A maker of automation components sells through dealers to builders of small pick-and-place machines. These builders need a compact pneumatic slide table that carries a gripper or suction cup out to a part and back, straight and without play, all day in a clean, dry workshop. Dealers stock one version for many machines. It must therefore bolt down from below or from above, and a stop accessory must fit at the extended end later without machining. The return stroke is usually the faster one. The machine supplies filtered air, valves, speed throttles and a guard.

| Need | Target or limit |
|---|---|
| Yearly volume | 5,000 |
| Stroke | 100 mm, +1/0 |
| Theoretical thrust at 0.5 MPa | 113 N out, 85 N back |
| Payload | 2 kg |
| Arrival speed with 2 kg | 210 mm/s out, 300 mm/s back |
| Arrival speed, empty | 500 mm/s |
| Static pitching moment on the guide | 10 N m, anywhere in the stroke |
| Air pressure | up to 0.7 MPa; proof 1.05 MPa |
| Retracted end position | adjustable by at least 5 mm |
| Height, base to table face | 32 mm |
| Length retracted, width | at most 275 mm, 75 mm |
| Mass | at most 1.1 kg |
| Machine side | five M5 threads on the centre line, 38 mm pitch, or M4 bolts from above in the same places |
| Payload on top | six M4 threads, rows 28 mm apart, 65 mm pitch |
| Payload in front | two M5 threads, 38 mm apart, 16 mm below the table face |
| Air ports | two M5, on one long side |
| Position sensing | 4 mm round switches, flush in the other long side |

# The design

**What the loads ask for**

Thrust fixes the piston area: 113 N / 0.5 MPa = 226 mm² going out, and 85 / 0.5 = 170 mm² coming back. At 0.7 MPa the thrust is 158 N out and 119 N back.

I estimate the moving parts at 0.43 kg. With 2 kg on top, the energy on arrival is ½ × 2.43 × 0.21² = 0.054 J going out and ½ × 2.43 × 0.30² = 0.109 J coming back. The empty table at 500 mm/s brings 0.054 J. So the retracted end has to absorb twice as much as the extended end.

**Two small bores under a central guide**

One 17 mm bore would give the area. With the same 3.5 mm below it and 2.5 mm above, the guide's seat would rise from 18 to 23 mm and the slide would be 37 mm high. The bore would also run through the mounting threads on the centre line. Two 12 mm bores, 20 mm apart, leave an 8 mm web for those threads, with 1.5 mm of metal between an M5 thread and a bore.

Each port continues as a 2.6 mm drilling through the near bore and the web into the far one, so one port feeds both pistons and nothing needs a plug. At 500 mm/s the air moves through it at 226 × 500 / 5.3 = 21 m/s.

The thinnest pressurised wall, 1 mm, lies between the front air gallery and a switch groove. At proof pressure it sees 1.05 × 6.5 / 1 = 7 MPa.

**A guide that fits in 14 mm**

The piston rods could carry the table themselves. At 10 N m, two 6 mm rods reaching out 100 mm would see 5,000 / 21.2 = 236 MPa and sag 2 mm. The table needs its own guide.

I choose crossed rollers: one central rail, 15 x 8.5 mm, and two guides, 10 x 6 mm, in the table. Each row has 22 rollers of 3 mm at 4.3 mm pitch. A row travels half the table's distance, so each raceway needs at least 98 + 50.25 = 148.25 mm. Rail and guides are 156 mm long, which leaves 3.25 mm at each end of the row at full extension.

Every roller stays between both raceways throughout the stroke. The pitching moment therefore loads the end rollers equally at both ends of travel: √2 × 10,000 × 45 / 16,400 = 39 N, where 16,400 mm² is the sum of the loaded rollers' squared distances. Preload adds up to 18 N, and about 1.6 mm of each roller's length touches a raceway. That gives about 0.9 GPa of contact pressure, against 4 GPa allowed at rest by ISO 76.

One guide lies against a machined wall. Five set screws push the other inward until the play is gone.

**Rods that only push and pull**

Rods fixed rigidly to the table would fight the guide over any misalignment. Each rod instead ends in a spool whose 7 mm neck lies in an 8 mm slot of the end plate. It floats 0.5 mm sideways and has 0.2 mm of end play. The slots open downward, so the finished slide drops over both spools.

**Different stops at the two ends**

Going out, polyurethane rings on the rods meet the rod covers, in line with the thrust. I expect a squeeze of 0.43 mm and a peak of 600 N: ½ × 600 × 0.43 = 129 mJ, against 55 + 158 × 0.43 = 123 mJ to absorb. Each M4 stud then carries at most 300 / 8.8 = 34 MPa on top of its tightening.

Coming back, a 2 mm pad alone would have to stop the load in about 1 mm. That means 109 + 119 = 228 N on average and a peak of about 2 × 228 / 35 = 13 MPa in the pad. A bought M8 x 1 shock absorber uses 5.5 mm instead, at about 109 / 5.5 + 119 = 139 N. The pad only sets the final position.

The absorber would push straightest from the centre, behind the rail. But that gap is 9.1 mm high, its lock nut measures 12 mm across flats, and an M4 mounting bolt put in from above has its head there. It goes on the port side, on a bracket at the rear. The price is a yawing moment of 139 × 33 mm = 4.6 N m at each return, about 18 N on the end rollers. The striker passes above the rear port and leaves 9.7 mm above its axis for a fitting.

Machined seats with M4 threads on body and table take a later stop at the extended end.

**Materials and processes at 5,000 a year**

Body and table hold about 180 cm³ of metal. In steel that would be 1.4 kg, over the limit before anything is added; in aluminium it is 0.49 kg. Each uses about a kilometre of profile a year, so both are extruded in 6063-T6, machined and hard anodised. The body's bores are cored at 11 mm and finished only where pistons and closures run.

End plate, bracket and striker are milled from 6061-T6 bar. Rail and guides are O1 tool steel, milled soft, hardened and ground. Rods are 303 stainless, ground and polished for the seals. Rod covers, pistons, collars and spools are turned. Roller cages and head caps are moulded in acetal and the bumpers in TPU. The stoppers that keep the rows in are stamped from stainless strip.

Rollers, magnet, seals, O-rings, retaining rings, absorber and screws are bought. There are no cables inside. A ring magnet on the piston nearer the grooves works the customer's switches.

**Assembly and service**

1. Fill the bores from the front: rod with bumper, collar and piston, then cover, seal support and ring. Screw on the spools, close the rear and test for leaks.
2. Build the slide upside down on the bench: guides, greased rows, rail, last stoppers. Set the preload there, because the body later hides the guide screws. Add the end plate.
3. Lower the slide onto the body and screw the rail down from below.
4. Fit striker, bracket and absorber, and stick on the label.

For new seals, the unit comes off the machine, and the slide then lifts off in one piece after five screws from below.

**Check against the brief**

- Stroke: 100.5 mm between unloaded bumpers, inside the limits. Their squeeze under air adds a few tenths and the spools' end play 0.2 mm, so the upper limit is open: the tolerances must be summed, the rods shortened to suit and the stroke tested.
- Thrust: met in theory, 113 N and 85 N; seal friction takes some of it.
- Payload and arrival speeds: estimated only. The absorber must take 109 + 119 × 5.5 = 760 mJ within its maker's limits per stroke and minute, and the bumpers need a set TPU grade; to be tested.
- Pitching moment: met, 39 N plus 18 N of preload on the worst roller at both ends of travel, 0.9 of 4 GPa.
- Pressure: met by calculation, 7 MPa in the thinnest wall and 119 / 12.5 = 10 MPa on a ring groove against a yield of 170 MPa; proof test to follow.
- Retracted end: range met. The absorber can screw forward by more than 15 mm. It then becomes the solid stop, which its maker must allow, or the bracket needs a separate one; this must be tested.
- Height: met, 32 mm.
- Length and width: met, 248 mm of 275 and 65 mm of 75. The absorber accounts for 36 mm behind the body.
- Mass: met by estimate, under 1 kg; to be weighed.
- Mounting, payload threads, ports and switch grooves: met; the switches' response to the magnet is to be tested. From above, M4 bolts pass through 9 mm holes in the table.
- Later stop at the extended end: the seats are there, but the stop isn't drawn yet; its fit beside the front port is to be laid out.
- Volume: the processes suit 5,000 a year.
- Straight and without play, all day: not shown. The spools' necks must fit closer, as 0.2 mm of play is left lengthwise at the extended end; straightness and wear are to be measured.

**What I accept or leave open**

- Going out, 2 kg at more than 210 mm/s needs the extra stop.
- The rollers have no wipers, only a rib behind the table's lip, so this is a slide for clean places.
- A roller row that has crept needs about 40 N to skid back, both rows 80 N. On the return stroke that takes 80 / 170 = 0.47 MPa plus seal friction, so even 0.5 MPa may stall it. This stays open: the preload must come down, or the cages need a gear against creep.
- Behind each retracted piston lie about 5 cm³ of dead volume, filled at every outward stroke.
- Four of the six payload threads end above the guides, so screws there may reach only 5.5 mm deep.
- The label covers the fifth preload screw, and readjusting the guide means taking the slide off.

design.py (build123d, millimetres) builds the pieces and their assembly, and ends with product, the parts list, where each made piece names the folder of its shop programs. Its other words: bodies: what moves as one, the first standing still; joins: how the copies of a body hold; joints: a tree, each at 0 in the pose drawn; flexible: thin and springy; stops: copies that meet at the end of a range; couples: gears, screws, belts and cables; followers: pushed along until they touch; order: each copy with the way it comes from, and how far; show: about six seconds of the product at work; stands: false if it is held, hung or bolted down; mounted: what a wall, door or bench holds; planet: wheels on a carrier; carries: the load of its use; yearly: how many are made in a year; spec: the ratings, loads, sizes and flows of such a product; drives: what moves each axis; tools: tool points with their payload. Part 1 of 2:

FILE: design.py
"""Twin-bore air slide table, 12 mm bore, 100 mm stroke, with a shock absorber at the retracted end.

X runs from the body's front face to the rear, Y from the rail's centre line to the ports, Z up from the base.
"""
import math
from collections import namedtuple

from build123d import *


# ---- Travel
STROKE = 100
TRAVEL = STROKE + 0.5  # bumper to bumper: the middle of the stroke's +1/0
OUT = 0.8
# Load and speed are limited together by the energy at the stops: 0.055 J on the rod bumpers, 0.11 J on the absorber.
# So 2 kg may arrive at 210 mm/s going out and 300 mm/s coming back, and the bare table at 500 mm/s.
STOP_FORCE = 600  # N on the rod bumpers at 0.055 J and 0.7 MPa, which squeezes them by a seventh

# ---- Threads and holes
PITCH = {2: 0.4, 3: 0.5, 4: 0.7, 5: 0.8, 8: 1}  # ISO metric coarse; M8 x 1 is the adjusters' fine thread
CLEARANCE = {2: 2.2, 3: 3.4, 4: 4.5}
COUNTERBORE = {3: (6, 3.2), 4: (7.4, 4.2)}  # diameter and depth for ISO 4762 heads
CAP_HEAD = {3: (5.5, 2.5), 4: (7, 3)}  # ISO 4762: head and key
DRILL_POINT = 140
MOUTH = 0.2  # chamfer at a tapped hole
BREAK = 0.3  # edge break and lead-in
FINE = 0.1  # what a small reamer takes out
Tapped = namedtuple("Tapped", "d deep drilled core", defaults=[None])  # thread, its depth, depth of the tap drill's full diameter, a special tap drill
DOWEL_D, DOWEL_DEEP, DOWEL_SLOT = 4, 3.5, 5  # for ISO 2338 pins
SEAT_DEEP = 1  # seats for adjuster parts on the port side

# ---- Body
BODY_L, BODY_W, BODY_H = 202, 47, 18.5
TABLE_W = 50
PORT_Y = TABLE_W / 2  # body and table are flush on the port side
GROOVE_Y = PORT_Y - BODY_W
BODY_CHAMFER = 0.5
DIE_R = 0.4  # corners of the extrusions
RIB_Y, RIB_Z = (17.5, 20.5), 19.5  # dust ribs behind the table's lips
TROUGH_Y, TROUGH_Z, TROUGH_R = (10.5, 15), 17.8, 1.2  # grease troughs under the guides
RAIL_SEAT_Z, SEAT_RIB_Z = 18, 20
RELIEF_W, RELIEF_TOP_W, RELIEF_H, RELIEF_MID = 9.4, 6.6, 1.8, 1.1  # flutes under the bores
SENSOR_D, SENSOR_DEEP, SENSOR_MOUTH, SENSOR_PITCH = 4.3, 5, 3.3, 6  # round grooves for 4 mm auto switches
BORE_D, BORE_Y, BORE_Z = 12, 10, 9.5
BORES = (-BORE_Y, BORE_Y)
CORED_D, DRILLED_D, DRILLED_L = 11, 11.7, 0.6  # as extruded, and as drilled beyond the reamer's reach
FRONT_BORE_L, REAR_BORE_L = 135, 12  # finished from the body's ends; the step between them is the pistons' rear stop
RECESS_D, FRONT_RECESS, REAR_RECESS = 13, 11, 4.5  # take the bores' closures
LEAD_ANGLE = 30  # shoulders that the seals pass
LEAD_L = (RECESS_D - BORE_D) / 2 / math.tan(math.radians(LEAD_ANGLE))
RING_GROOVE_D, RING_GROOVE_W, RING_T = 13.6, 1.1, 1  # groove to DIN 472 13 x 1
RING_WALL, RING_GAP = 1.4, 2.5  # spiral rings: the lugs of a DIN 472 ring would touch the rod
FRONT_RING, REAR_RING = 3, 2  # from the body's ends
MOUNT_FIRST, MOUNT_PITCH = 15, 38
MOUNT_X = [MOUNT_FIRST + MOUNT_PITCH * k for k in range(5)]
MOUNT_CORE_D = 4.3  # ISO 273 fine for M4, and within the 4.134 to 4.334 of an M5 6H core
MOUNT = Tapped(5, 10, RAIL_SEAT_Z, MOUNT_CORE_D)  # M5 from below, or an M4 bolt through from above
BODY_DOWEL_X, BODY_SLOT_X, BODY_DOWEL_Y = MOUNT_X[0], MOUNT_X[2], 20
RAIL_SCREW_X = [6, *(x + MOUNT_PITCH / 2 for x in MOUNT_X[:3]), 142]
PORT_X = (20, 150)  # retract, extend
PORT = Tapped(5, 5.5, 7)  # M5 x 0.8 air port
PASSAGE_D, PASSAGE_DEEP = 2.6, 30  # from the port through the web into the far bore
GALLERY_D, GALLERY_W = RECESS_D, 3.3  # ramped groove at the front passage: the piston seals pass its edges untouched
GALLERY_X = (PORT_X[0] - GALLERY_W / 2, PORT_X[0] + GALLERY_W / 2)
FRONT_SEAT_X, FRONT_SEAT_W, FRONT_SEAT_Z = 6.75, 9.5, (5, 15)  # for an extension-end adjuster
FRONT_SEAT_HOLE = Tapped(4, 5, 6.3)
REAR_HOLES = [(y, z) for y in (0, 20) for z in (5, 14)]
REAR_HOLE = Tapped(4, 6.1, 8.2)

# ---- Crossed roller guide
ROLLER_D, ROLLER_L, ROLLER_PITCH, ROLLERS = 3, 2.8, 4.3, 22  # in each row
RACE_Z = 23.5
RACE_GAP = 1.2  # between rail and guide
PRELOAD = 0.001  # 18 N a roller: 40 N skids a row that has crept back to its place
VEE = ROLLER_D / 2 / math.sin(math.radians(45))  # from a roller's centre to the root of a raceway
ROOT_W, ROOT_DEEP = 0.8, 1.7  # run-out for the grinding wheel
RACE_MOUTH_D = ROLLER_D + 1  # lead-in at the raceways' ends
RAIL_L, RAIL_W, RAIL_H, RAIL_X = 156, 15, 8.5, -6.5  # its nose stays 1.5 behind a tool on the end plate
RAIL_SEAT_W = RAIL_W + 0.1
RACE_Y = (RAIL_W + RACE_GAP) / 2
BOLT_HEAD_D, BOLT_HEAD_DEEP, BOLT_HEAD_R = 8.5, 4.5, 0.5  # room in the rail for the mounting bolts
RAIL_BOLT_X = [x for x in MOUNT_X if x < RAIL_X + RAIL_L]
RAIL_HOLE = Tapped(4, RAIL_H, RAIL_H)
GUIDE_L, GUIDE_W, GUIDE_H = RAIL_L, 10, 6
GUIDE_X = 120.5  # its middle, retracted
GUIDE_Y = RAIL_W / 2 + RACE_GAP  # its raceway face
GUIDE_RACE_Y = -RACE_GAP / 2 - PRELOAD  # middle of its vee, from that face
GUIDE_PITCH = 34
GUIDE_HOLE_X = [GUIDE_PITCH * k for k in range(-2, 3)]
GUIDE_HOLE_Y = 6  # from the raceway face
GUIDE_HEAD_DEEP = 3  # keeps the screws' tips 0.5 under the table's face
ROW_X = (GUIDE_X - GUIDE_L / 2 + RAIL_X + RAIL_L) / 2  # middle of the rows, retracted
STRIP_L, STRIP_H, STRIP_T = 98, 6, 0.8  # links the spacers of a row; 6.5 free between the stoppers at full stroke
SPACER_W, SPACER_H = ROLLER_D - 0.4, 3
CRADLE_D = ROLLER_D + 0.1  # each roller's seat, at 45 degrees
POCKET_L, POCKET_H, POCKET_R = ROLLER_D - 0.2, 4.1, 0.5  # between the cradle's lips, which the roller snaps past, and the strip's bands
SHUT_OFF = 5  # degrees, where the mould's two pins meet in a pocket
STOPPER_T, STOPPER_H, STOPPER_R = 2, 5.5, 1
STOPPER_GAP = 0.4  # between stoppers that pass each other; each covers 2.8 mm2 of a spacer's end
GUIDE_STOPPER_Y = 4  # its screw, from the raceway face
GUIDE_STOPPER_W = 2 * GUIDE_STOPPER_Y + RACE_GAP - STOPPER_GAP
RAIL_STOPPER_W, RAIL_STOPPER_Y = 2 * RACE_Y - STOPPER_GAP, (-3.5, 3.5)
STOPPER_HOLE = Tapped(2, 4.7, 5.5)
COUNTERSINK_D = 4.4  # ISO 7046 M2

# ---- Table
HEIGHT, TABLE_L, TABLE_H = 32, 203, 13
TABLE_X = -2  # its front face, retracted
TABLE_CHAMFER_W, TABLE_CHAMFER_H = 3, 2.5
LIP_W, LIP_H = 2.5, 1
TOP_RELIEF_W, TOP_RELIEF_DEEP = 20, 0.5  # between the mounting lands
DECK_T = HEIGHT - RACE_Z - GUIDE_H / 2
RAIL_ROOM_W, RAIL_ROOM = 18, 0.6  # over the rail
DATUM_Y = GUIDE_Y + GUIDE_W  # the wall that the port-side guide lies against
PRELOAD_GAP = 0.3  # behind the other guide
CHEEK_Y, CHEEK_L, CHEEK_R = 16.5, 14, 6.5  # ahead of the guides the walls stay thick, for the end plate's screws
GUIDE_SCREW_X = [GUIDE_X + x for x in GUIDE_HOLE_X]
GUIDE_SCREW_Y = (-GUIDE_Y - GUIDE_HOLE_Y, GUIDE_Y + GUIDE_HOLE_Y)
GUIDE_SCREW_HOLE = Tapped(3, DECK_T, DECK_T)
PRELOAD_X = GUIDE_SCREW_X  # one at each guide screw; the label covers the last
PRELOAD_WALL = PORT_Y - DATUM_Y - PRELOAD_GAP
PRELOAD_HOLE = Tapped(3, PRELOAD_WALL, PRELOAD_WALL)
WORK_FIRST, WORK_PITCH, WORK_Y = 8, 65, (-14, 14)  # from the table's front
WORK_X = [WORK_FIRST + WORK_PITCH * k for k in range(3)]
WORK_HOLE = Tapped(4, DECK_T, DECK_T)
ACCESS_D = 9  # over the mounting bolts
STRIKER_L, STRIKER_PITCH, STRIKER_Z = 18.5, 8.5, 24
STRIKER_SEAT_X = (123.75, 185.75)  # middles, for the extension and the retraction end
STRIKER_WALL = PORT_Y - SEAT_DEEP - DATUM_Y
STRIKER_HOLE = Tapped(4, STRIKER_WALL, STRIKER_WALL)
LABEL_L, LABEL_H, LABEL_T, LABEL_R, LABEL_X, LABEL_Z = 35, 9, 0.1, 0.5, 181.5, 24.2

# ---- End plate
PLATE_T, PLATE_LOW, PLATE_TOP = 8, 3.2, HEIGHT - TOP_RELIEF_DEEP
PLATE_SCREWS = [(-20, 26.5), (20, 26.5)]  # at 4 kN each the joint stays shut to 870 N forward and 1080 N back at the rods
PLATE_SCREW_HOLE = Tapped(4, 9.3, 11.5)
PLATE_PINS = [(-14, 29), (14, 29)]  # ISO 2338 m6: pressed into the table, sliding in the plate
PIN_D, PIN_L, PIN_DRILLED = 2.5, 6, 3.8
PIN_PRESS, PIN_PLAY = 0.02, 0.05  # the hard coat closes the table's H7 holes to this press, and takes half of the plate's play
TOOL_HOLES = [(-19, 16), (19, 16)]
TOOL_HOLE = Tapped(5, PLATE_T, PLATE_T)
WINDOW_W, WINDOW_H, WINDOW_R = RAIL_W + 2, RAIL_H + 2, 2.5  # round the rail's nose
RAIL_Z = RAIL_SEAT_Z + RAIL_H / 2
FORK_W, FORK_T, FORK_ROOM_W, FORK_LEAD = 8, 4, 12, 1  # slots for the floating bushings
PLUG_D, PLUG_ROOM_D = 3, 5  # hole for the end bumper
PAD_D, PAD_T, BARB_D, BARB_L = 7.5, -TABLE_X, 3.7, 1.8  # end bumper

# ---- Cylinders
ROD_SIZE = 6
ROD_D = ROD_SIZE - 0.04
STUD_D, FRONT_STUD_L, STUD_TIP = 4, 6, 0.5  # M4 at both ends of the rod, tightened to 1 N m
RUN_OUT, STUD_ROOT_R = 1.2, 0.2  # the front thread ends on a full shank, with no undercut
SHOULDER_D = ROD_D - 0.4  # the rod's end, with its flats, passes clear of the seal's lips
FLATS_AF, FLATS_AT, FLATS_L = 5, 1.5, 4  # for a spanner
SHOULDER_L = FLATS_AT + FLATS_L + 0.2  # the cone that opens the lips begins behind the flats
BUSH_D, BUSH_NECK_D, BUSH_L, BUSH_FLANGE_T, BUSH_NECK_L = 11, 7, 9.5, -TABLE_X, FORK_T + 0.2
BUSH_PILOT_D, BUSH_PILOT_L = STUD_D + 0.1, RUN_OUT + 0.3  # over the stud's run-out
KEY_AF, KEY_DEEP = 4.05, 3  # sockets in bushing and piston, for a 4 mm hexagon key
FLANGE_D, SPIGOT_D, CAP_SPIGOT_D = RECESS_D - 0.3, BORE_D - 0.08, BORE_D - 0.2  # only the spigots centre the closures
SEAT_PLAY = 0.1  # with the flanges' clearance on the cone, 0.35 of end play lets the rings in
SUPPORT_T, SUPPORT_HOLE = 3, 6.7
COVER_X = FRONT_RING + RING_T + SUPPORT_T
COVER_FLANGE_T = FRONT_RECESS - COVER_X - SEAT_PLAY
COVER_CONE_L, CAP_CONE_L = ((FLANGE_D - d) / 2 / math.tan(math.radians(LEAD_ANGLE)) for d in (SPIGOT_D, CAP_SPIGOT_D))
COVER_L, COVER_GROOVE_AT = 12, 6.2
ORING_BORE, ORING_CORD, ORING_GROOVE_D, ORING_GROOVE_W = 9.5, 1.5, 9.6, 2
ROD_SEAL_D, ROD_SEAL_L, ROD_SEAL_POCKET, LIP_PRELOAD = 9, 2.5, 2.8, 0.15
CAP_FLANGE_T = REAR_RECESS - REAR_RING - RING_T - SEAT_PLAY
CAP_L, CAP_GROOVE_AT, CAP_NOSE_L, CAP_CORE_D, CAP_CORE_DEEP, DRAFT = 11, 3.5, 4, 5.6, 8.5, 1
NOSE_D, CAP_R, CAP_ROOT_R = 10, 1, 0.6
BUMPER_D, BUMPER_T, NECK_D = 11.5, 3, 5.4
VENT_W, VENT_DEEP = 1.2, 0.5  # lets the air in between bumper and rod cover
ROD_L = COVER_X + COVER_L + TRAVEL  # between the shoulders
COLLAR_D, COLLAR_L, COLLAR_HOLE = 11.5, 5.5, 4.1  # piston spacer and magnet holder
MAGNET_D, MAGNET_HOLE, MAGNET_T = 11.5, 6.5, 3
HUB_D, HUB_L = MAGNET_HOLE - 0.2, MAGNET_T + 0.2
PISTON_D, PISTON_L = BORE_D - 0.2, 6  # its seal keeps it off the wall
PISTON_BOSS_D, PISTON_BOSS_L = 8, KEY_DEEP + 0.5  # round the socket
PISTON_GROOVE_D, PISTON_GROOVE_W, PISTON_GROOVE_AT = 7, 2.5, 2  # for a 12 x 7 x 2.3 piston seal
PISTON_SEAL_D, PISTON_SEAL_W, PISTON_SEAL_CROWN = 12.7, 2.3, 1.4  # free sizes
REAR_STUD_L = COLLAR_L + PISTON_L
REAR_THREAD_L = PISTON_L + 2

# ---- Shock absorber, its bracket and striker
ABSORBER_Y, ABSORBER_Z = 33, 25
ABSORBER_D, ABSORBER_L, TAIL_D, TAIL_L, FILLER_D, FILLER_L = 8, 40.8, 6.8, 5, 3.5, 1.4  # RB0806, M8 x 1
TURNS, TURN_DEEP, TURN_CREST = 18, 0.5, 0.2  # the thread that stands free behind the nut, drawn as rings
PLUNGER_D, PLUNGER_L, PLUNGER_STROKE = 2.8, 16, 6
NUT_AF, NUT_T = 12, 2  # the absorber's own nut, whose corners stay under the table's face
PLUNGER_SPARE = 0.5  # stroke left when the table is home
STRIKER_X = STRIKER_SEAT_X[1]
STRIKER_FIT_L = STRIKER_L - 0.2
STRIKER_FACE_X = STRIKER_X + STRIKER_FIT_L / 2
ABSORBER_X = STRIKER_FACE_X + PLUNGER_SPARE
STRIKER_W, STRIKER_BELOW, STRIKER_ABOVE, STRIKER_GRIP = 15.5, 4.8, 6, 11.3  # its screws end 0.6 short of the guide
BRACKET_T, BRACKET_NEAR, BRACKET_LOW = 7, -4.5, 0.8
EAR_W, EAR_TOP, EAR_CHAMFER, EAR_ROOT_R = 14, PLATE_TOP, 2, 3.5
BRACKET_GRIP = 3  # under the screws' heads
ABSORBER_HOLE = Tapped(ABSORBER_D, BRACKET_T, BRACKET_T)


# ---- Features that several pieces share
def point_length(d):
    return d / 2 / math.tan(math.radians(DRILL_POINT / 2))


def on_face(normal, points):
    """Places for holes in the face that looks along normal."""
    return Locations(*[Plane(point, z_dir=normal).location for point in points])


def outline(corners, plane=Plane.XY):
    """A closed sketch through (u, v) or (u, v, fillet radius)."""
    with BuildSketch(plane) as sketch:
        with BuildLine():
            Polyline(*[corner[:2] for corner in corners], close=True)
        make_face()
        for u, v, radius in (corner for corner in corners if len(corner) == 3):
            fillet(sketch.vertices().sort_by_distance((u, v, 0))[0], radius)
    return sketch.sketch


def half_section(steps):
    """The sketch of a round piece about Z, through (diameter, z)."""
    return outline([(d / 2, *rest) for d, *rest in steps], Plane.XZ)


def tap_drill(hole):
    return hole.core or hole.d - PITCH[hole.d]


def tapped(hole):
    """What drill, countersink and tap take out below z = 0."""
    core = tap_drill(hole)
    steps = [(0, 0), (hole.d + 2 * MOUTH, 0), (hole.d, -MOUTH), (hole.d, -hole.deep)]
    if hole.drilled > hole.deep:
        steps += [(core, -hole.deep), (core, -hole.drilled), (0, -hole.drilled - point_length(core))]
    else:
        steps += [(0, -hole.deep)]
    with BuildPart() as room:
        revolve(half_section(steps), Axis.Z)
    return room.part


def tap_holes(hole, normal, points):
    room = tapped(hole)
    with on_face(normal, points):
        add(room, mode=Mode.SUBTRACT)


def pin_holes(d, normal, points):
    """Blind reamed holes for the end plate's pins."""
    with BuildPart(mode=Mode.PRIVATE) as room:
        revolve(half_section([(0, 0), (d + 2 * MOUTH, 0), (d, -MOUTH), (d, -PIN_L / 2 - MOUTH), (d - FINE, -PIN_L / 2 - MOUTH),
                              (d - FINE, -PIN_DRILLED), (0, -PIN_DRILLED - point_length(d - FINE))]), Axis.Z)
    with on_face(normal, points):
        add(room.part, mode=Mode.SUBTRACT)


def chamfer_holes(d, normal, points):
    """Countersinks that are d across."""
    with on_face(normal, points):
        Cone(0, d / 2, d / 2, align=(Align.CENTER, Align.CENTER, Align.MAX), mode=Mode.SUBTRACT)


def hexagon(across_flats, z):
    with BuildSketch(Plane.XY.offset(z)) as sketch:
        RegularPolygon(across_flats / 2, 6, major_radius=False)
    return sketch.sketch


def dowel_seats(hole_x, slot_x, y):
    with BuildSketch() as sketch:
        with Locations((hole_x, y)):
            Circle(DOWEL_D / 2)
        with Locations((slot_x, y)):
            SlotOverall(DOWEL_SLOT, DOWEL_D)
    return sketch.sketch


def circles(part, d):
    return part.edges().filter_by(GeomType.CIRCLE).filter_by(lambda edge: math.isclose(edge.radius, d / 2))


def groove(root_d, outer_d, at, width):
    return half_section([(root_d, at), (outer_d, at), (outer_d, at + width), (root_d, at + width)])


# ---- Extruded pieces
def body_section(stock=0):
    """The body across Y and Z; stock lies on the base and in the rail's seat."""
    seat = RAIL_SEAT_W / 2 - stock
    top = [(RIB_Y[1], BODY_H, DIE_R), (RIB_Y[1], RIB_Z, DIE_R), (RIB_Y[0], RIB_Z, TROUGH_R),
           (TROUGH_Y[1], TROUGH_Z, TROUGH_R), (TROUGH_Y[0], TROUGH_Z, TROUGH_R), (TROUGH_Y[0], SEAT_RIB_Z, DIE_R),
           (seat, SEAT_RIB_Z, DIE_R), (seat, RAIL_SEAT_Z + stock)]
    foot = BODY_CHAMFER + stock
    block = outline([(GROOVE_Y, BODY_CHAMFER), (GROOVE_Y + foot, -stock), (PORT_Y - foot, -stock), (PORT_Y, BODY_CHAMFER),
                     (PORT_Y, BODY_H - BODY_CHAMFER), (PORT_Y - BODY_CHAMFER, BODY_H),
                     *top, *[(-y, *rest) for y, *rest in reversed(top)],
                     (GROOVE_Y + BODY_CHAMFER, BODY_H), (GROOVE_Y, BODY_H - BODY_CHAMFER)])
    with BuildSketch() as section:
        add(block)
        for y in BORES:
            with BuildLine():
                left, right = (y - RELIEF_TOP_W / 2, RELIEF_H), (y + RELIEF_TOP_W / 2, RELIEF_H)
                ThreePointArc(left, (y, RELIEF_MID), right)
                Polyline(right, (y + RELIEF_W / 2, 0), (y + RELIEF_W / 2, -RELIEF_H),
                         (y - RELIEF_W / 2, -RELIEF_H), (y - RELIEF_W / 2, 0), left)
            make_face(mode=Mode.SUBTRACT)
        fillet([v for v in section.vertices() if math.isclose(v.Y, RELIEF_H)], TROUGH_R)
        neck = SENSOR_DEEP - SENSOR_D / 2
        with Locations((GROOVE_Y + neck, BORE_Z)), GridLocations(0, SENSOR_PITCH, 1, 2):
            Circle(SENSOR_D / 2, mode=Mode.SUBTRACT)
            Rectangle(SENSOR_DEEP, SENSOR_MOUTH, align=(Align.MAX, Align.CENTER), mode=Mode.SUBTRACT)
        fillet([v for v in section.vertices() if v.X < GROOVE_Y + neck and abs(v.Y - BORE_Z) < SENSOR_PITCH], BREAK)
        with Locations(*[(y, BORE_Z) for y in BORES]):
            Circle(CORED_D / 2, mode=Mode.SUBTRACT)
    return section.sketch


def bore_end(deep, ring, length):
    """Recess, ring groove, coned shoulder and finished length at one end of a bore, below z = 0."""
    drilled = length + DRILLED_L
    with BuildPart() as room:
        revolve(half_section([(0, 0), (RECESS_D + 2 * BREAK, 0), (RECESS_D, -BREAK), (RECESS_D, -ring), (RING_GROOVE_D, -ring),
                              (RING_GROOVE_D, -ring - RING_GROOVE_W), (RECESS_D, -ring - RING_GROOVE_W),
                              (RECESS_D, -deep), (BORE_D, -deep - LEAD_L), (BORE_D, -length), (DRILLED_D, -length),
                              (DRILLED_D, -drilled), (0, -drilled - point_length(DRILLED_D))]), Axis.Z)
    return room.part


def gallery():
    """Takes the air round the rod bumper, and gives the bumper room to bulge."""
    front, rear = GALLERY_X
    with BuildPart() as room:
        revolve(half_section([(0, front - LEAD_L), (BORE_D, front - LEAD_L), (GALLERY_D, front), (GALLERY_D, rear),
                              (BORE_D, rear + LEAD_L), (0, rear + LEAD_L)]), Axis.Z)
    return room.part


def make_body():
    with BuildPart() as body:
        extrude(Plane.YZ * body_section(), BODY_L, dir=(1, 0, 0))
        for x, way, room in ((0, -1, bore_end(FRONT_RECESS, FRONT_RING, FRONT_BORE_L)), (0, 1, gallery()),
                             (BODY_L, 1, bore_end(REAR_RECESS, REAR_RING, REAR_BORE_L))):
            with on_face((way, 0, 0), [(x, y, BORE_Z) for y in BORES]):
                add(room, mode=Mode.SUBTRACT)
        # Underside
        tap_holes(MOUNT, (0, 0, -1), [(x, 0, 0) for x in MOUNT_X])
        with on_face((0, 0, -1), [(x, 0, 0) for x in RAIL_SCREW_X]):
            CounterBoreHole(CLEARANCE[4] / 2, COUNTERBORE[4][0] / 2, COUNTERBORE[4][1])
        extrude(dowel_seats(BODY_DOWEL_X, BODY_SLOT_X, BODY_DOWEL_Y), DOWEL_DEEP, mode=Mode.SUBTRACT)
        chamfer_holes(DOWEL_D + 2 * BREAK, (0, 0, -1), [(BODY_DOWEL_X, BODY_DOWEL_Y, 0)])
        # Port side
        tap_holes(PORT, (0, 1, 0), [(x, PORT_Y, BORE_Z) for x in PORT_X])
        with on_face((0, 1, 0), [(x, PORT_Y, BORE_Z) for x in PORT_X]):
            Hole(PASSAGE_D / 2, PASSAGE_DEEP)
        with Locations((FRONT_SEAT_X, PORT_Y, BORE_Z)):
            Box(FRONT_SEAT_W, 2 * SEAT_DEEP, HEIGHT, mode=Mode.SUBTRACT)
        tap_holes(FRONT_SEAT_HOLE, (0, 1, 0), [(FRONT_SEAT_X, PORT_Y - SEAT_DEEP, z) for z in FRONT_SEAT_Z])
        # Rear face
        tap_holes(REAR_HOLE, (1, 0, 0), [(BODY_L, y, z) for y, z in REAR_HOLES])
    return body.part


def table_section(stock=0):
    """The table across Y and Z, its face at z = 0; stock lies on the lands, the guides' seats and the cheeks."""
    side = [(TOP_RELIEF_W / 2 - TOP_RELIEF_DEEP, -TOP_RELIEF_DEEP), (TOP_RELIEF_W / 2 + stock, stock),
            (PORT_Y - TABLE_CHAMFER_W * (1 + stock / TABLE_CHAMFER_H), stock), (PORT_Y, -TABLE_CHAMFER_H),
            (PORT_Y, -TABLE_H, BREAK), (PORT_Y - LIP_W, -TABLE_H, DIE_R), (PORT_Y - LIP_W, LIP_H - TABLE_H, DIE_R),
            (CHEEK_Y - stock, LIP_H - TABLE_H, DIE_R), (CHEEK_Y - stock, -DECK_T - stock),
            (RAIL_ROOM_W / 2, -DECK_T - stock), (RAIL_ROOM_W / 2, RAIL_ROOM - DECK_T, DIE_R)]
    return outline([*[(-y, *rest) for y, *rest in side], *reversed(side)])


def guide_room(past=0):
    """The channel's plan behind the cheeks, to the table's rear end or past it."""
    near, rear = -DATUM_Y - PRELOAD_GAP, TABLE_L + past
    return outline([(CHEEK_L, near, CHEEK_R), (rear, near), (rear, DATUM_Y), (CHEEK_L, DATUM_Y, CHEEK_R)], Plane.XY.offset(-DECK_T))


def make_table():
    """Origin: the middle of the top front edge."""
    with BuildPart() as table:
        extrude(Plane.YZ * table_section(), TABLE_L, dir=(1, 0, 0))
        extrude(guide_room(), TABLE_H, dir=(0, 0, -1), mode=Mode.SUBTRACT)
        extrude(Pos(0, 0, DECK_T + LIP_H + BREAK - TABLE_H) * guide_room(), LIP_H, dir=(0, 0, -1), taper=-45, mode=Mode.SUBTRACT)
        # Top
        tap_holes(WORK_HOLE, (0, 0, 1), [(x, y, 0) for x in WORK_X for y in WORK_Y])
        tap_holes(GUIDE_SCREW_HOLE, (0, 0, 1), [(x - TABLE_X, y, 0) for x in GUIDE_SCREW_X for y in GUIDE_SCREW_Y])
        with Locations(*[(x - TABLE_X, 0, -TOP_RELIEF_DEEP) for x in MOUNT_X]):
            CounterSinkHole(ACCESS_D / 2, ACCESS_D / 2 + MOUTH, counter_sink_angle=90)
        extrude(dowel_seats(WORK_X[0], WORK_X[1], 0), -DOWEL_DEEP, mode=Mode.SUBTRACT)
        chamfer_holes(DOWEL_D + 2 * BREAK, (0, 0, 1), [(WORK_X[0], 0, -TOP_RELIEF_DEEP)])
        # Sides
        tap_holes(PRELOAD_HOLE, (0, -1, 0), [(x - TABLE_X, -PORT_Y, RACE_Z - HEIGHT) for x in PRELOAD_X])
        with Locations(*[(x - TABLE_X, PORT_Y, 0) for x in STRIKER_SEAT_X]):
            Box(STRIKER_L, 2 * SEAT_DEEP, HEIGHT, mode=Mode.SUBTRACT)
        tap_holes(STRIKER_HOLE, (0, 1, 0), [(x - TABLE_X + way * STRIKER_PITCH / 2, PORT_Y - SEAT_DEEP, STRIKER_Z - HEIGHT)
                                            for x in STRIKER_SEAT_X for way in (-1, 1)])
        # Front face
        tap_holes(PLATE_SCREW_HOLE, (-1, 0, 0), [(0, y, z - HEIGHT) for y, z in PLATE_SCREWS])
        pin_holes(PIN_D - PIN_PRESS, (-1, 0, 0), [(0, y, z - HEIGHT) for y, z in PLATE_PINS])
    return table.part


# ---- Milled pieces
def plate_outline():
    """The end plate without its two forks, across Y and Z."""
    shoulder = HEIGHT - TABLE_CHAMFER_H
    top = PORT_Y - (PLATE_TOP - shoulder) * TABLE_CHAMFER_W / TABLE_CHAMFER_H
    return outline([(-PORT_Y, PLATE_LOW), (PORT_Y, PLATE_LOW), (PORT_Y, shoulder), (top, PLATE_TOP), (-top, PLATE_TOP), (-PORT_Y, shoulder)])


def forks(width):
    """Slots with flared mouths that reach from below up round the rods."""
    with BuildSketch() as sketch:
        with Locations(*[(y, 0) for y in BORES]):
            SlotCenterToCenter(2 * BORE_Z, width, rotation=90)
        with Locations(*[(y, PLATE_LOW) for y in BORES]):
            Trapezoid(width + 2 * FORK_LEAD, 2 * FORK_LEAD, 45, align=(Align.CENTER, Align.MIN))
    return sketch.sketch


def make_end_plate():
    """It lies on its front face, z = 0."""
    with BuildPart() as plate:
        extrude(plate_outline(), PLATE_T)
        chamfer(plate.edges().group_by(Axis.Z)[0], BREAK)
        extrude(forks(FORK_W), PLATE_T, mode=Mode.SUBTRACT)
        extrude(forks(FORK_ROOM_W), PLATE_T - FORK_T, mode=Mode.SUBTRACT)
        with BuildSketch(), Locations((0, RAIL_Z)):
            RectangleRounded(WINDOW_W, WINDOW_H, WINDOW_R)
        extrude(amount=PLATE_T, mode=Mode.SUBTRACT)
        with on_face((0, 0, -1), [(y, z, 0) for y, z in PLATE_SCREWS]):
            CounterBoreHole(CLEARANCE[4] / 2, COUNTERBORE[4][0] / 2, COUNTERBORE[4][1])
        with on_face((0, 0, -1), [(0, BORE_Z, 0)]):
            CounterBoreHole(PLUG_D / 2, PLUG_ROOM_D / 2, PLATE_T - FORK_T)
        tap_holes(TOOL_HOLE, (0, 0, -1), [(y, z, 0) for y, z in TOOL_HOLES])
        # Rear face
        chamfer_holes(TOOL_HOLE.d + 2 * MOUTH, (0, 0, 1), [(y, z, PLATE_T) for y, z in TOOL_HOLES])
        chamfer_holes(PLUG_D + 2 * BREAK, (0, 0, 1), [(0, BORE_Z, PLATE_T)])
        pin_holes(PIN_D + PIN_PLAY, (0, 0, 1), [(y, z, PLATE_T) for y, z in PLATE_PINS])
    return plate.part


def raceway(face_y, roller_y, z):
    """A 90 degree vee about the rollers' line, with its run-out."""
    with BuildSketch(Plane.YZ) as sketch:
        with Locations((roller_y, z)):
            Rectangle(ROLLER_D, ROLLER_D, rotation=45)
        with Locations((face_y, z)):
            Rectangle(2 * ROOT_DEEP, ROOT_W)
    return sketch.sketch


def make_rail():
    """Origin: the middle of its front end."""
    with BuildPart() as rail:
        Box(RAIL_L, RAIL_W, RAIL_H, align=(Align.MIN, Align.CENTER, Align.CENTER))
        chamfer(rail.edges().filter_by(Axis.X), BREAK)
        for way in (-1, 1):
            extrude(raceway(way * RAIL_W / 2, way * RACE_Y, RACE_Z - RAIL_Z), RAIL_L, mode=Mode.SUBTRACT)
        with Locations(*[(x - RAIL_X, 0, RAIL_H / 2) for x in RAIL_BOLT_X]):
            CounterBoreHole(CLEARANCE[4] / 2, BOLT_HEAD_D / 2, BOLT_HEAD_DEEP)
        fillet(circles(rail, BOLT_HEAD_D).group_by(Axis.Z)[0], BOLT_HEAD_R)
        tap_holes(RAIL_HOLE, (0, 0, 1), [(x - RAIL_X, 0, RAIL_H / 2) for x in RAIL_SCREW_X])
        for x, way in ((0, -1), (RAIL_L, 1)):
            tap_holes(STOPPER_HOLE, (way, 0, 0), [(x, y, RACE_Z - RAIL_Z) for y in RAIL_STOPPER_Y])
            chamfer_holes(RACE_MOUTH_D, (way, 0, 0), [(x, y, RACE_Z - RAIL_Z) for y in (-RACE_Y, RACE_Y)])
    return rail.part


def make_guide():
    """Origin: the middle of its raceway face. Turned end for end it serves the other side."""
    with BuildPart() as guide:
        Box(GUIDE_L, GUIDE_W, GUIDE_H, align=(Align.CENTER, Align.MIN, Align.CENTER))
        chamfer(guide.edges().filter_by(Axis.X), BREAK)
        extrude(raceway(0, GUIDE_RACE_Y, 0), GUIDE_L / 2, both=True, mode=Mode.SUBTRACT)
        with on_face((0, 0, -1), [(x, GUIDE_HOLE_Y, -GUIDE_H / 2) for x in GUIDE_HOLE_X]):
            CounterBoreHole(CLEARANCE[3] / 2, COUNTERBORE[3][0] / 2, GUIDE_HEAD_DEEP)
        for way in (-1, 1):
            tap_holes(STOPPER_HOLE, (way, 0, 0), [(way * GUIDE_L / 2, GUIDE_STOPPER_Y, 0)])
            chamfer_holes(RACE_MOUTH_D, (way, 0, 0), [(way * GUIDE_L / 2, GUIDE_RACE_Y, 0)])
    return guide.part


def bracket_outline():
    near, far = ABSORBER_Y - EAR_W / 2, ABSORBER_Y + EAR_W / 2
    return outline([(BRACKET_NEAR, BRACKET_LOW), (near, BRACKET_LOW), (far, BRACKET_LOW + EAR_W),
                    (far, EAR_TOP - EAR_CHAMFER), (far - EAR_CHAMFER, EAR_TOP), (near + EAR_CHAMFER, EAR_TOP),
                    (near, EAR_TOP - EAR_CHAMFER), (near, BODY_H, EAR_ROOT_R), (BRACKET_NEAR, BODY_H)])


def make_absorber_bracket():
    """It lies on the face that meets the body, z = 0."""
    with BuildPart() as bracket:
        extrude(bracket_outline(), BRACKET_T)
        chamfer(bracket.edges().group_by(Axis.Z)[-1], BREAK)
        with Locations(*[(y, z, BRACKET_T) for y, z in REAR_HOLES]):
            CounterBoreHole(CLEARANCE[4] / 2, COUNTERBORE[4][0] / 2, BRACKET_T - BRACKET_GRIP)
        tap_holes(ABSORBER_HOLE, (0, 0, 1), [(ABSORBER_Y, ABSORBER_Z, BRACKET_T)])
    return bracket.part


def striker_outline():
    half = STRIKER_FIT_L / 2
    return outline([(x, y, DIE_R) for x, y in ((-half, -STRIKER_ABOVE), (half, -STRIKER_ABOVE), (half, STRIKER_BELOW), (-half, STRIKER_BELOW))])


def make_striker():
    """It stands on the face that meets the table, z = 0."""
    with BuildPart() as striker:
        extrude(striker_outline(), STRIKER_W)
        chamfer(striker.edges().group_by(Axis.Z)[-1], BREAK)
        with Locations((0, 0, STRIKER_W)), GridLocations(STRIKER_PITCH, 0, 2, 1):
            CounterBoreHole(CLEARANCE[4] / 2, COUNTERBORE[4][0] / 2, STRIKER_W - STRIKER_GRIP)
    return striker.part


# ---- Stamped pieces
def stopper(width, holes):
    with BuildPart() as plate:
        with BuildSketch():
            RectangleRounded(width, STOPPER_H, STOPPER_R)
        extrude(amount=STOPPER_T)
        with Locations(*[(x, 0, STOPPER_T) for x in holes]):
            CounterSinkHole(CLEARANCE[2] / 2, COUNTERSINK_D / 2, counter_sink_angle=90)
    return plate.part


def make_guide_stopper():
    return stopper(GUIDE_STOPPER_W, [0])


def make_rail_stopper():
    return stopper(RAIL_STOPPER_W, RAIL_STOPPER_Y)


def make_label():
    with BuildPart() as label:
        with BuildSketch():
            RectangleRounded(LABEL_L, LABEL_H, LABEL_R)
        extrude(amount=LABEL_T)
    return label.part


# ---- Turned pieces, about Z
def make_rod():
    """Origin: the shoulder that the floating bushing is screwed against."""
    neck, end, tip_d = ROD_L + BUMPER_T, ROD_L + BUMPER_T + REAR_STUD_L, STUD_D - 2 * STUD_TIP
    lead = (ROD_D - SHOULDER_D) / 2 / math.tan(math.radians(LEAD_ANGLE))
    with BuildPart() as rod:
        revolve(half_section([(0, -FRONT_STUD_L), (tip_d, -FRONT_STUD_L), (STUD_D, STUD_TIP - FRONT_STUD_L), (STUD_D, 0, STUD_ROOT_R),
                              (SHOULDER_D, 0), (SHOULDER_D, SHOULDER_L), (ROD_D, SHOULDER_L + lead), (ROD_D, ROD_L), (NECK_D, ROD_L),
                              (NECK_D, neck), (STUD_D, neck), (STUD_D, end - STUD_TIP), (tip_d, end), (0, end)]), Axis.Z)
        with Locations((0, 0, FLATS_AT + FLATS_L / 2)), GridLocations(FLATS_AF + ROD_SIZE, 0, 2, 1):
            Box(ROD_SIZE, ROD_SIZE, FLATS_L, mode=Mode.SUBTRACT)
    return rod.part


def make_floating_bushing():
    """Origin: the face that meets the rod's shoulder."""
    with BuildPart() as bushing:
        Cylinder(BUSH_D / 2, BUSH_L, align=(Align.CENTER, Align.CENTER, Align.MIN))
        revolve(groove(BUSH_NECK_D, BUSH_D, BUSH_FLANGE_T, BUSH_NECK_L), Axis.Z, mode=Mode.SUBTRACT)
        chamfer(circles(bushing, BUSH_D), BREAK)
        tap_holes(Tapped(STUD_D, BUSH_L, BUSH_L), (0, 0, -1), [(0, 0, 0)])
        Hole(BUSH_PILOT_D / 2, BUSH_PILOT_L)
        extrude(hexagon(KEY_AF, BUSH_L), -KEY_DEEP, mode=Mode.SUBTRACT)
    return bushing.part


def make_piston():
    """A key in its socket tightens it; anaerobic sealant locks and seals its thread."""
    length = PISTON_L + PISTON_BOSS_L
    with BuildPart() as piston:
        Cylinder(PISTON_D / 2, PISTON_L, align=(Align.CENTER, Align.CENTER, Align.MIN))
        chamfer(piston.edges().filter_by(GeomType.CIRCLE), BREAK)
        Cylinder(PISTON_BOSS_D / 2, length, align=(Align.CENTER, Align.CENTER, Align.MIN))
        chamfer(piston.edges().sort_by(Axis.Z)[-1], BREAK)
        revolve(groove(PISTON_GROOVE_D, BORE_D, PISTON_GROOVE_AT, PISTON_GROOVE_W), Axis.Z, mode=Mode.SUBTRACT)
        tap_holes(Tapped(STUD_D, length, length), (0, 0, -1), [(0, 0, 0)])
        extrude(hexagon(KEY_AF, length), -KEY_DEEP, mode=Mode.SUBTRACT)
    return piston.part


def make_piston_spacer():
    with BuildPart() as spacer:
        Cylinder(COLLAR_D / 2, COLLAR_L, align=(Align.CENTER, Align.CENTER, Align.MIN))
        chamfer(spacer.edges().filter_by(GeomType.CIRCLE), BREAK)
        Hole(COLLAR_HOLE / 2)
    return spacer.part


def make_magnet_holder():
    with BuildPart() as holder:
        Cylinder(COLLAR_D / 2, COLLAR_L - HUB_L, align=(Align.CENTER, Align.CENTER, Align.MIN))
        Cylinder(HUB_D / 2, COLLAR_L, align=(Align.CENTER, Align.CENTER, Align.MIN))
        rims = holder.edges().filter_by(GeomType.CIRCLE).sort_by(Axis.Z)
        chamfer([rims[0], rims[-1]], BREAK)
        Hole(COLLAR_HOLE / 2)
    return holder.part


def make_rod_cover():
    """Origin: the outer face, with the rod seal's pocket."""
    with BuildPart() as cover:
        revolve(half_section([(0, 0), (FLANGE_D - 2 * BREAK, 0), (FLANGE_D, BREAK), (FLANGE_D, COVER_FLANGE_T),
                              (SPIGOT_D, COVER_FLANGE_T + COVER_CONE_L), (SPIGOT_D, COVER_L - BREAK), (SPIGOT_D - 2 * BREAK, COVER_L),
                              (0, COVER_L)]), Axis.Z)
        revolve(groove(ORING_GROOVE_D, BORE_D, COVER_GROOVE_AT, ORING_GROOVE_W), Axis.Z, mode=Mode.SUBTRACT)
        revolve(half_section([(0, 0), (ROD_SEAL_D + 2 * BREAK, 0), (ROD_SEAL_D, BREAK), (ROD_SEAL_D, ROD_SEAL_POCKET),
                              (0, ROD_SEAL_POCKET)]), Axis.Z, mode=Mode.SUBTRACT)
        with Locations((0, 0, COVER_L)):
            CounterSinkHole(ROD_SIZE / 2, ROD_SIZE / 2 + BREAK, counter_sink_angle=90)
    return cover.part


def make_seal_support():
    with BuildPart() as support:
        Cylinder(FLANGE_D / 2, SUPPORT_T, align=(Align.CENTER, Align.CENTER, Align.MIN))
        Hole(SUPPORT_HOLE / 2)
        chamfer(support.edges().filter_by(GeomType.CIRCLE), MOUTH)
    return support.part


# ---- Moulded pieces
def head_cap_blank():
    """Origin: the outer face, which bears on the retaining ring."""
    nose, root, taper = CAP_L - CAP_NOSE_L, CAP_FLANGE_T + CAP_CONE_L, 2 * math.tan(math.radians(DRAFT))
    with BuildPart() as blank:
        revolve(half_section([(CAP_CORE_D, 0), (FLANGE_D, 0), (FLANGE_D, CAP_FLANGE_T), (CAP_SPIGOT_D, root),
                              (CAP_SPIGOT_D - taper * (nose - root), nose, MOUTH), (NOSE_D, nose, CAP_ROOT_R),
                              (NOSE_D - taper * CAP_NOSE_L, CAP_L, CAP_R), (0, CAP_L), (0, CAP_CORE_DEEP),
                              (CAP_CORE_D - taper * CAP_CORE_DEEP, CAP_CORE_DEEP, CAP_R)]), Axis.Z)
    return blank.part


def make_head_cap():
    """The O-ring's groove is turned, so that no parting line crosses the seal."""
    with BuildPart() as cap:
        add(head_cap_blank())
        revolve(groove(ORING_GROOVE_D, BORE_D, CAP_GROOVE_AT, ORING_GROOVE_W), Axis.Z, mode=Mode.SUBTRACT)
    return cap.part


def spacer_bar():
    """A row's spacers and the strip that links them, before the pockets."""
    with BuildPart() as bar:
        with BuildSketch(Plane.YZ):
            Rectangle(SPACER_W, SPACER_W, rotation=45)
            Rectangle(STRIP_H, SPACER_H, mode=Mode.INTERSECT)
            Rectangle(STRIP_H, STRIP_T)
        extrude(amount=STRIP_L / 2, both=True)
    return bar.part


def roller_pocket():
    """A cradle about the roller's axis, which leans toward +Y. Its lips hold the roller from above on the -Y side and from
    below on the +Y side, so a plain mould draws them; the strip's bands close the cradle's ends."""
    reach, lean = SPACER_H / 2, SPACER_H / 2 * math.tan(math.radians(SHUT_OFF))
    with BuildPart() as pocket:
        Box(POCKET_L, POCKET_H, SPACER_H)
        fillet(pocket.edges().filter_by(Axis.Z), POCKET_R)
        Cylinder(CRADLE_D / 2, ROLLER_D, rotation=(-45, 0, 0))
        for way in (-1, 1):
            extrude(outline([(0, 0), (way * reach, way * reach), (-way * lean, way * reach)], Plane.YZ), CRADLE_D / 2, both=True)
    return pocket.part


def pocket_places():
    """Every other pocket is turned round, which crosses the rollers."""
    return [Pos((k - (ROLLERS - 1) / 2) * ROLLER_PITCH, 0, 0) * Rot(0, 0, 180 * (1 - k % 2)) for k in range(ROLLERS)]


def make_roller_spacer():
    """The cage of one row. It is bowed to open the lips while the rollers are pressed in, and then holds them captive."""
    pocket = roller_pocket()
    with BuildPart() as spacer:
        add(spacer_bar())
        with Locations(*pocket_places()):
            add(pocket, mode=Mode.SUBTRACT)
    return spacer.part


def make_rod_bumper():
    with BuildPart() as bumper:
        Cylinder(BUMPER_D / 2, BUMPER_T, align=(Align.CENTER, Align.CENTER, Align.MIN))
        Hole(NECK_D / 2)
        fillet(bumper.edges().filter_by(GeomType.CIRCLE).group_by(Axis.Z)[0], MOUTH)
        Box(2 * BUMPER_D, VENT_W, 2 * VENT_DEEP, mode=Mode.SUBTRACT)
    return bumper.part


def make_end_bumper():
    """Origin: under its pad; the barb snaps through the end plate."""
    with BuildPart() as bumper:
        revolve(half_section([(0, PAD_T), (PAD_D, PAD_T, DIE_R), (PAD_D, 0), (PLUG_D, 0), (PLUG_D, -FORK_T), (BARB_D, -FORK_T),
                              (BARB_D, -FORK_T - DIE_R), (2 * PLUG_D - BARB_D, -FORK_T - BARB_L), (0, -FORK_T - BARB_L)]), Axis.Z)
    return bumper.part


# ---- Bought parts
def make_roller():
    with BuildPart() as roller:
        Cylinder(ROLLER_D / 2, ROLLER_L)
        chamfer(roller.edges().filter_by(GeomType.CIRCLE), 0.15)
    return roller.part


def make_magnet():
    with BuildPart() as magnet:
        Cylinder(MAGNET_D / 2, MAGNET_T, align=(Align.CENTER, Align.CENTER, Align.MIN))
        Hole(MAGNET_HOLE / 2)
        chamfer(magnet.edges().filter_by(GeomType.CIRCLE), MOUTH)
    return magnet.part


def make_oring():
    with BuildPart() as ring:
        Torus((ORING_BORE + ORING_CORD) / 2, ORING_CORD / 2)
    return ring.part


def make_piston_seal():
    """A narrow, crowned ring on a wider foot."""
    foot, crown, foot_d = PISTON_SEAL_W / 2, PISTON_SEAL_CROWN / 2, PISTON_GROOVE_D + PISTON_SEAL_W
    with BuildPart() as seal:
        revolve(half_section([(PISTON_GROOVE_D, -foot), (foot_d, -foot), (foot_d, -crown), (PISTON_SEAL_D, -crown, 0.9 * crown),
                              (PISTON_SEAL_D, crown, 0.9 * crown), (foot_d, crown), (foot_d, foot), (PISTON_GROOVE_D, foot)]), Axis.Z)
    return seal.part


def make_rod_seal():
    """A U-cup with its heel on z = 0 and its lips spread toward the pressure."""
    inner, outer, lip = ROD_SIZE - 2 * LIP_PRELOAD, ROD_SEAL_D + 2 * LIP_PRELOAD, 0.8
    with BuildPart() as seal:
        revolve(half_section([(ROD_SIZE, 0), (ROD_SEAL_D, 0), (ROD_SEAL_D, ROD_SEAL_L / 2), (outer, ROD_SEAL_L), (outer - lip, ROD_SEAL_L),
                              ((inner + outer) / 2, 0.6 * ROD_SEAL_L), (inner + lip, ROD_SEAL_L), (inner, ROD_SEAL_L),
                              (ROD_SIZE, ROD_SEAL_L / 2)]), Axis.Z)
    return seal.part


def make_retaining_ring():
    """A two-turn spiral ring in its groove; the turns are drawn as one, open between their ends"""
    outer = RING_GROOVE_D / 2
    with BuildPart() as ring:
        with BuildSketch():
            Circle(outer)
            Circle(outer - RING_WALL, mode=Mode.SUBTRACT)
            Rectangle(RING_GROOVE_D, RING_GAP, align=(Align.MIN, Align.CENTER), mode=Mode.SUBTRACT)
        extrude(amount=RING_T)
    return ring.part

def make_absorber():
    """Origin: the front face."""
    tail, filler = ABSORBER_L - TAIL_L, ABSORBER_L + FILLER_L
    step, root, flank = (ABSORBER_D - TAIL_D) / 2, ABSORBER_D - 2 * TURN_DEEP, (PITCH[ABSORBER_D] - TURN_CREST) / 2
    with BuildPart() as case:
        revolve(half_section([(0, 0), (TAIL_D, 0), (ABSORBER_D, step), (ABSORBER_D, tail), (TAIL_D, tail + step),
                              (TAIL_D, ABSORBER_L, step), (FILLER_D, ABSORBER_L), (FILLER_D, filler, step), (0, filler)]), Axis.Z)
        for k in range(TURNS):
            z = tail - (k + 0.5) * PITCH[ABSORBER_D]
            revolve(half_section([(ABSORBER_D, z - flank), (root, z - TURN_CREST / 2), (root, z + TURN_CREST / 2), (ABSORBER_D, z + flank)]),
                    Axis.Z, mode=Mode.SUBTRACT)
        Hole(PLUNGER_D / 2 + 0.02, PLUNGER_L)
        with Locations((0, 0, filler)):
            Box(FILLER_D, step, FILLER_L, mode=Mode.SUBTRACT)
    return case.part


def make_absorber_plunger():
    with BuildPart() as plunger:
        Cylinder(PLUNGER_D / 2, PLUNGER_L, align=(Align.CENTER, Align.CENTER, Align.MIN))
        chamfer(plunger.edges().sort_by(Axis.Z)[0], MOUTH)
    return plunger.part


def make_lock_nut():
    with BuildPart() as nut:
        extrude(hexagon(NUT_AF, 0), NUT_T)
        revolve(half_section([(ABSORBER_D, 0), (NUT_AF - BREAK, 0), (NUT_AF + 2 * NUT_T, NUT_T / 2), (NUT_AF - BREAK, NUT_T), (ABSORBER_D, NUT_T)]),
                Axis.Z, mode=Mode.INTERSECT)
    return nut.part


def make_cap_screw(d, length):
    head, key = CAP_HEAD[d]
    with BuildPart() as screw:
        Cylinder(head / 2, d, align=(Align.CENTER, Align.CENTER, Align.MIN))
        Cylinder(d / 2, length, align=(Align.CENTER, Align.CENTER, Align.MAX))
        rims = screw.edges().filter_by(GeomType.CIRCLE).sort_by(Axis.Z)
        chamfer([rims[0], rims[-1]], 0.1 * d)
        extrude(hexagon(key, d), -0.55 * d, mode=Mode.SUBTRACT)
    return screw.part


def make_set_screw(d, length):
    with BuildPart() as screw:
        Cylinder(d / 2, length, align=(Align.CENTER, Align.CENTER, Align.MAX))
        chamfer(screw.edges().filter_by(GeomType.CIRCLE), 0.1 * d)
        extrude(hexagon(d / 2, 0), -0.4 * length, mode=Mode.SUBTRACT)
    return screw.part


def make_countersunk_screw(d, length):
    with BuildPart() as screw:
        revolve(half_section([(0, 0), (2.2 * d, 0), (d, -0.6 * d), (d, 0.1 * d - length), (0.8 * d, -length), (0, -length)]), Axis.Z)
        for plane in (Plane.XZ, Plane.YZ):
            extrude(outline([(-d / 2, 0), (-d / 5, -d / 2), (d / 5, -d / 2), (d / 2, 0)], plane), d / 8, both=True, mode=Mode.SUBTRACT)
    return screw.part


def make_dowel_pin():
    with BuildPart() as pin:
        Cylinder(PIN_D / 2, PIN_L, align=(Align.CENTER, Align.CENTER, Align.MIN))
        chamfer(pin.edges().filter_by(GeomType.CIRCLE), 0.1 * PIN_D)
    return pin.part


# ---- Places
SCREWS = {"Rail": (4, 20), "Guide": (3, 8), "End plate": (4, 12), "Bracket": (4, 8), "Striker": (4, 16)}  # ISO 4762
PRELOAD_SCREW, STOPPER_SCREW = (3, 5), (2, 6)


def rearward(x, y=0, z=0):
    """The piece's Z points to the rear, its X to the ports."""
    return Plane((x, y, z), x_dir=(0, 1, 0), z_dir=(1, 0, 0)).location


def forward(x, y=0, z=0):
    return Plane((x, y, z), x_dir=(0, -1, 0), z_dir=(-1, 0, 0)).location


# Each roller's centre and axis; the axis is turned 90 degrees from its neighbour's.
ROWS = (-RACE_Y, RACE_Y)
ROLLER_AXES = [([ROW_X - OUT / 2 + (k - (ROLLERS - 1) / 2) * ROLLER_PITCH, y, RACE_Z], [0, (-1) ** k * math.sqrt(0.5), math.sqrt(0.5)])
               for y in ROWS for k in range(ROLLERS)]


if __name__ == "__main__":
    slid = Pos(-OUT, 0, 0)
    collar_x = ROD_L + BUMPER_T
    piston_x = collar_x + COLLAR_L
    cap_x = BODY_L - REAR_RING - RING_T
    rail_ends = [forward(RAIL_X, 0, RACE_Z), rearward(RAIL_X + RAIL_L, 0, RACE_Z)]
    guide_ends = [slid * facing(GUIDE_X + end * GUIDE_L / 2, way * (GUIDE_Y + GUIDE_STOPPER_Y), RACE_Z)
                  for facing, end in ((forward, -1), (rearward, 1)) for way in (-1, 1)]
    striker_seat = slid * Pos(STRIKER_X, PORT_Y - SEAT_DEEP, STRIKER_Z) * Rot(-90, 0, 0)

    guide, roller, roller_spacer = make_guide(), make_roller(), make_roller_spacer()
    guide_stopper, rail_stopper = make_guide_stopper(), make_rail_stopper()
    rod, bushing, rod_bumper, piston, piston_seal = make_rod(), make_floating_bushing(), make_rod_bumper(), make_piston(), make_piston_seal()
    rod_cover, rod_seal, seal_support, head_cap = make_rod_cover(), make_rod_seal(), make_seal_support(), make_head_cap()
    oring, retaining_ring, dowel_pin = make_oring(), make_retaining_ring(), make_dowel_pin()
    screw = {name: make_cap_screw(*size) for name, size in SCREWS.items()}
    preload_screw, stopper_screw = make_set_screw(*PRELOAD_SCREW), make_countersunk_screw(*STOPPER_SCREW)

    assembly = Compound(children=[
        Location() * make_body(),  # Body-1
        Pos(RAIL_X, 0, RAIL_Z) * make_rail(),  # Rail-1
        *[Pos(x, 0, COUNTERBORE[4][1]) * Rot(180, 0, 0) * screw["Rail"] for x in RAIL_SCREW_X],  # Rail screw
        *[end * rail_stopper for end in rail_ends],  # Rail stopper
        *[end * Pos(y, 0, STOPPER_T) * stopper_screw for end in rail_ends for y in RAIL_STOPPER_Y],  # Stopper screw
        *[rearward(COVER_X, y, BORE_Z) * rod_cover for y in BORES],  # Rod cover
        *[rearward(COVER_X, y, BORE_Z) * rod_seal for y in BORES],  # Rod seal
        *[rearward(COVER_X - SUPPORT_T, y, BORE_Z) * seal_support for y in BORES],  # Seal support
        *[forward(cap_x, y, BORE_Z) * head_cap for y in BORES],  # Head cap
        *[rearward(COVER_X + COVER_GROOVE_AT + ORING_GROOVE_W / 2, y, BORE_Z) * oring for y in BORES],  # O-ring
        *[forward(cap_x - CAP_GROOVE_AT - ORING_GROOVE_W / 2, y, BORE_Z) * oring for y in BORES],  # O-ring
        *[rearward(x, y, BORE_Z) * Rot(0, 0, 90) * retaining_ring for x in (FRONT_RING, cap_x) for y in BORES],  # Retaining ring

        slid * Pos(TABLE_X, 0, HEIGHT) * make_table(),  # Table-1
        *[slid * Pos(GUIDE_X, y, RACE_Z) * Rot(0, 0, turn) * guide for y, turn in ((-GUIDE_Y, 180), (GUIDE_Y, 0))],  # Guide
        *[slid * Pos(x, y, RACE_Z - GUIDE_H / 2 + GUIDE_HEAD_DEEP) * Rot(180, 0, 0) * screw["Guide"]
          for y in GUIDE_SCREW_Y for x in GUIDE_SCREW_X],  # Guide screw
        *[slid * Pos(x, -DATUM_Y - PRELOAD_SCREW[1], RACE_Z) * Rot(90, 0, 0) * preload_screw for x in PRELOAD_X],  # Preload screw
        *[end * guide_stopper for end in guide_ends],  # Guide stopper
        *[end * Pos(0, 0, STOPPER_T) * stopper_screw for end in guide_ends],  # Stopper screw
        slid * Pos(LABEL_X, -PORT_Y, LABEL_Z) * Rot(90, 0, 0) * make_label(),  # Label-1
        slid * rearward(TABLE_X - PLATE_T) * make_end_plate(),  # End plate-1
        *[slid * forward(TABLE_X - PLATE_T + COUNTERBORE[4][1], y, z) * screw["End plate"] for y, z in PLATE_SCREWS],  # End plate screw
        *[slid * rearward(TABLE_X - PIN_L / 2, y, z) * dowel_pin for y, z in PLATE_PINS],  # Dowel pin
        slid * rearward(TABLE_X, 0, BORE_Z) * make_end_bumper(),  # End bumper-1
        *[slid * forward(0, y, BORE_Z) * bushing for y in BORES],  # Floating bushing
        *[slid * rearward(0, y, BORE_Z) * rod for y in BORES],  # Rod
        *[slid * rearward(ROD_L, y, BORE_Z) * rod_bumper for y in BORES],  # Rod bumper
        slid * rearward(collar_x, -BORE_Y, BORE_Z) * make_magnet_holder(),  # Magnet holder-1
        slid * forward(piston_x, -BORE_Y, BORE_Z) * make_magnet(),  # Magnet-1
        slid * rearward(collar_x, BORE_Y, BORE_Z) * make_piston_spacer(),  # Piston spacer-1
        *[slid * rearward(piston_x, y, BORE_Z) * piston for y in BORES],  # Piston
        *[slid * rearward(piston_x + PISTON_GROOVE_AT + PISTON_GROOVE_W / 2, y, BORE_Z) * piston_seal for y in BORES],  # Piston seal

        *[Plane(centre, z_dir=axis).location * roller for centre, axis in ROLLER_AXES],  # Roller
        *[Pos(ROW_X - OUT / 2, y, RACE_Z) * Rot(90, 0, 0) * roller_spacer for y in ROWS],  # Roller spacer

        striker_seat * make_striker(),  # Striker-1
        *[striker_seat * Pos(way * STRIKER_PITCH / 2, 0, STRIKER_GRIP) * screw["Striker"] for way in (-1, 1)],  # Striker screw
        rearward(BODY_L) * make_absorber_bracket(),  # Absorber bracket-1
        *[rearward(BODY_L + BRACKET_GRIP, y, z) * screw["Bracket"] for y, z in REAR_HOLES],  # Bracket screw
        rearward(ABSORBER_X, ABSORBER_Y, ABSORBER_Z) * make_absorber(),  # Absorber-1
        rearward(STRIKER_FACE_X - OUT, ABSORBER_Y, ABSORBER_Z) * make_absorber_plunger(),  # Absorber plunger-1
        rearward(BODY_L + BRACKET_T, ABSORBER_Y, ABSORBER_Z) * make_lock_nut(),  # Lock nut-1
    ])


def copies(name, last, first=1):
    return [f"{name}-{k}" for k in range(first, last + 1)]


def put(names, way, travel):
    return {"put": [names] if isinstance(names, str) else names, "from": way, "travel": travel}


def thread(male, d, start, end, at=(0, 0)):
    return {"male": male, "d": d, "pitch": PITCH[d], "from": [*at, start], "to": [*at, end]}


FRONT, REAR, NEAR, FAR, BELOW, ABOVE = [-1, 0, 0], [1, 0, 0], [0, -1, 0], [0, 1, 0], [0, 0, -1], [0, 0, 1]
ANODISED = "anodised aluminium"
ABSORBER = "hydraulic shock absorber RB0806, M8 x 1, 6 mm stroke, spring return"
ROD_END = ROD_L + BUMPER_T + REAR_STUD_L


def cylinder_steps(n, collar):
    """Fills bore n from the front. A long key through its open rear holds the piston while the bushing is tightened; the cap goes in last."""
    return [
        {"group": f"piston {n}", "steps": [{"put": [f"Rod-{n}"]},
                                           *[put(name, REAR, 20) for name in (f"Rod bumper-{n}", *collar, f"Piston-{n}", f"Piston seal-{n}")]]},
        put(f"@piston {n}", FRONT, 145),
        {"group": f"cover {n}", "steps": [{"put": [f"Rod cover-{n}"]}, put(f"O-ring-{n}", REAR, 12), put(f"Rod seal-{n}", FRONT, 8)]},
        put(f"@cover {n}", FRONT, 32), put(f"Seal support-{n}", FRONT, 20), put(f"Retaining ring-{n}", FRONT, 16),
        put(f"Floating bushing-{n}", FRONT, 12),
        {"group": f"cap {n}", "steps": [{"put": [f"Head cap-{n}"]}, put(f"O-ring-{n + 2}", FRONT, 12)]},
        put(f"@cap {n}", REAR, 20), put(f"Retaining ring-{n + 2}", REAR, 8)]


def loaded_row(n):
    """The rollers of row n are snapped into their cage."""
    return {"group": f"row {n}", "steps": [{"put": [f"Roller spacer-{n}"]}, put(copies("Roller", n * ROLLERS, (n - 1) * ROLLERS + 1), FAR, 8)]}


def with_stopper(bar, stopper, screws, end):
    """A rail or guide with the stopper of the end that will lie deep in the table; the other end stays open for the rows."""
    return {"group": bar, "steps": [{"put": [bar]}, put(stopper, end, 10), put(screws, end, 10)]}


product = {
    "name": "Air slide table with shock absorber",
    "yearly": 5000,
    "pieces": {
        "Body": {"folder": "body", "material": "aluminium 6063-T6", "finish": ANODISED},
        "Table": {"folder": "table", "material": "aluminium 6063-T6", "finish": ANODISED},
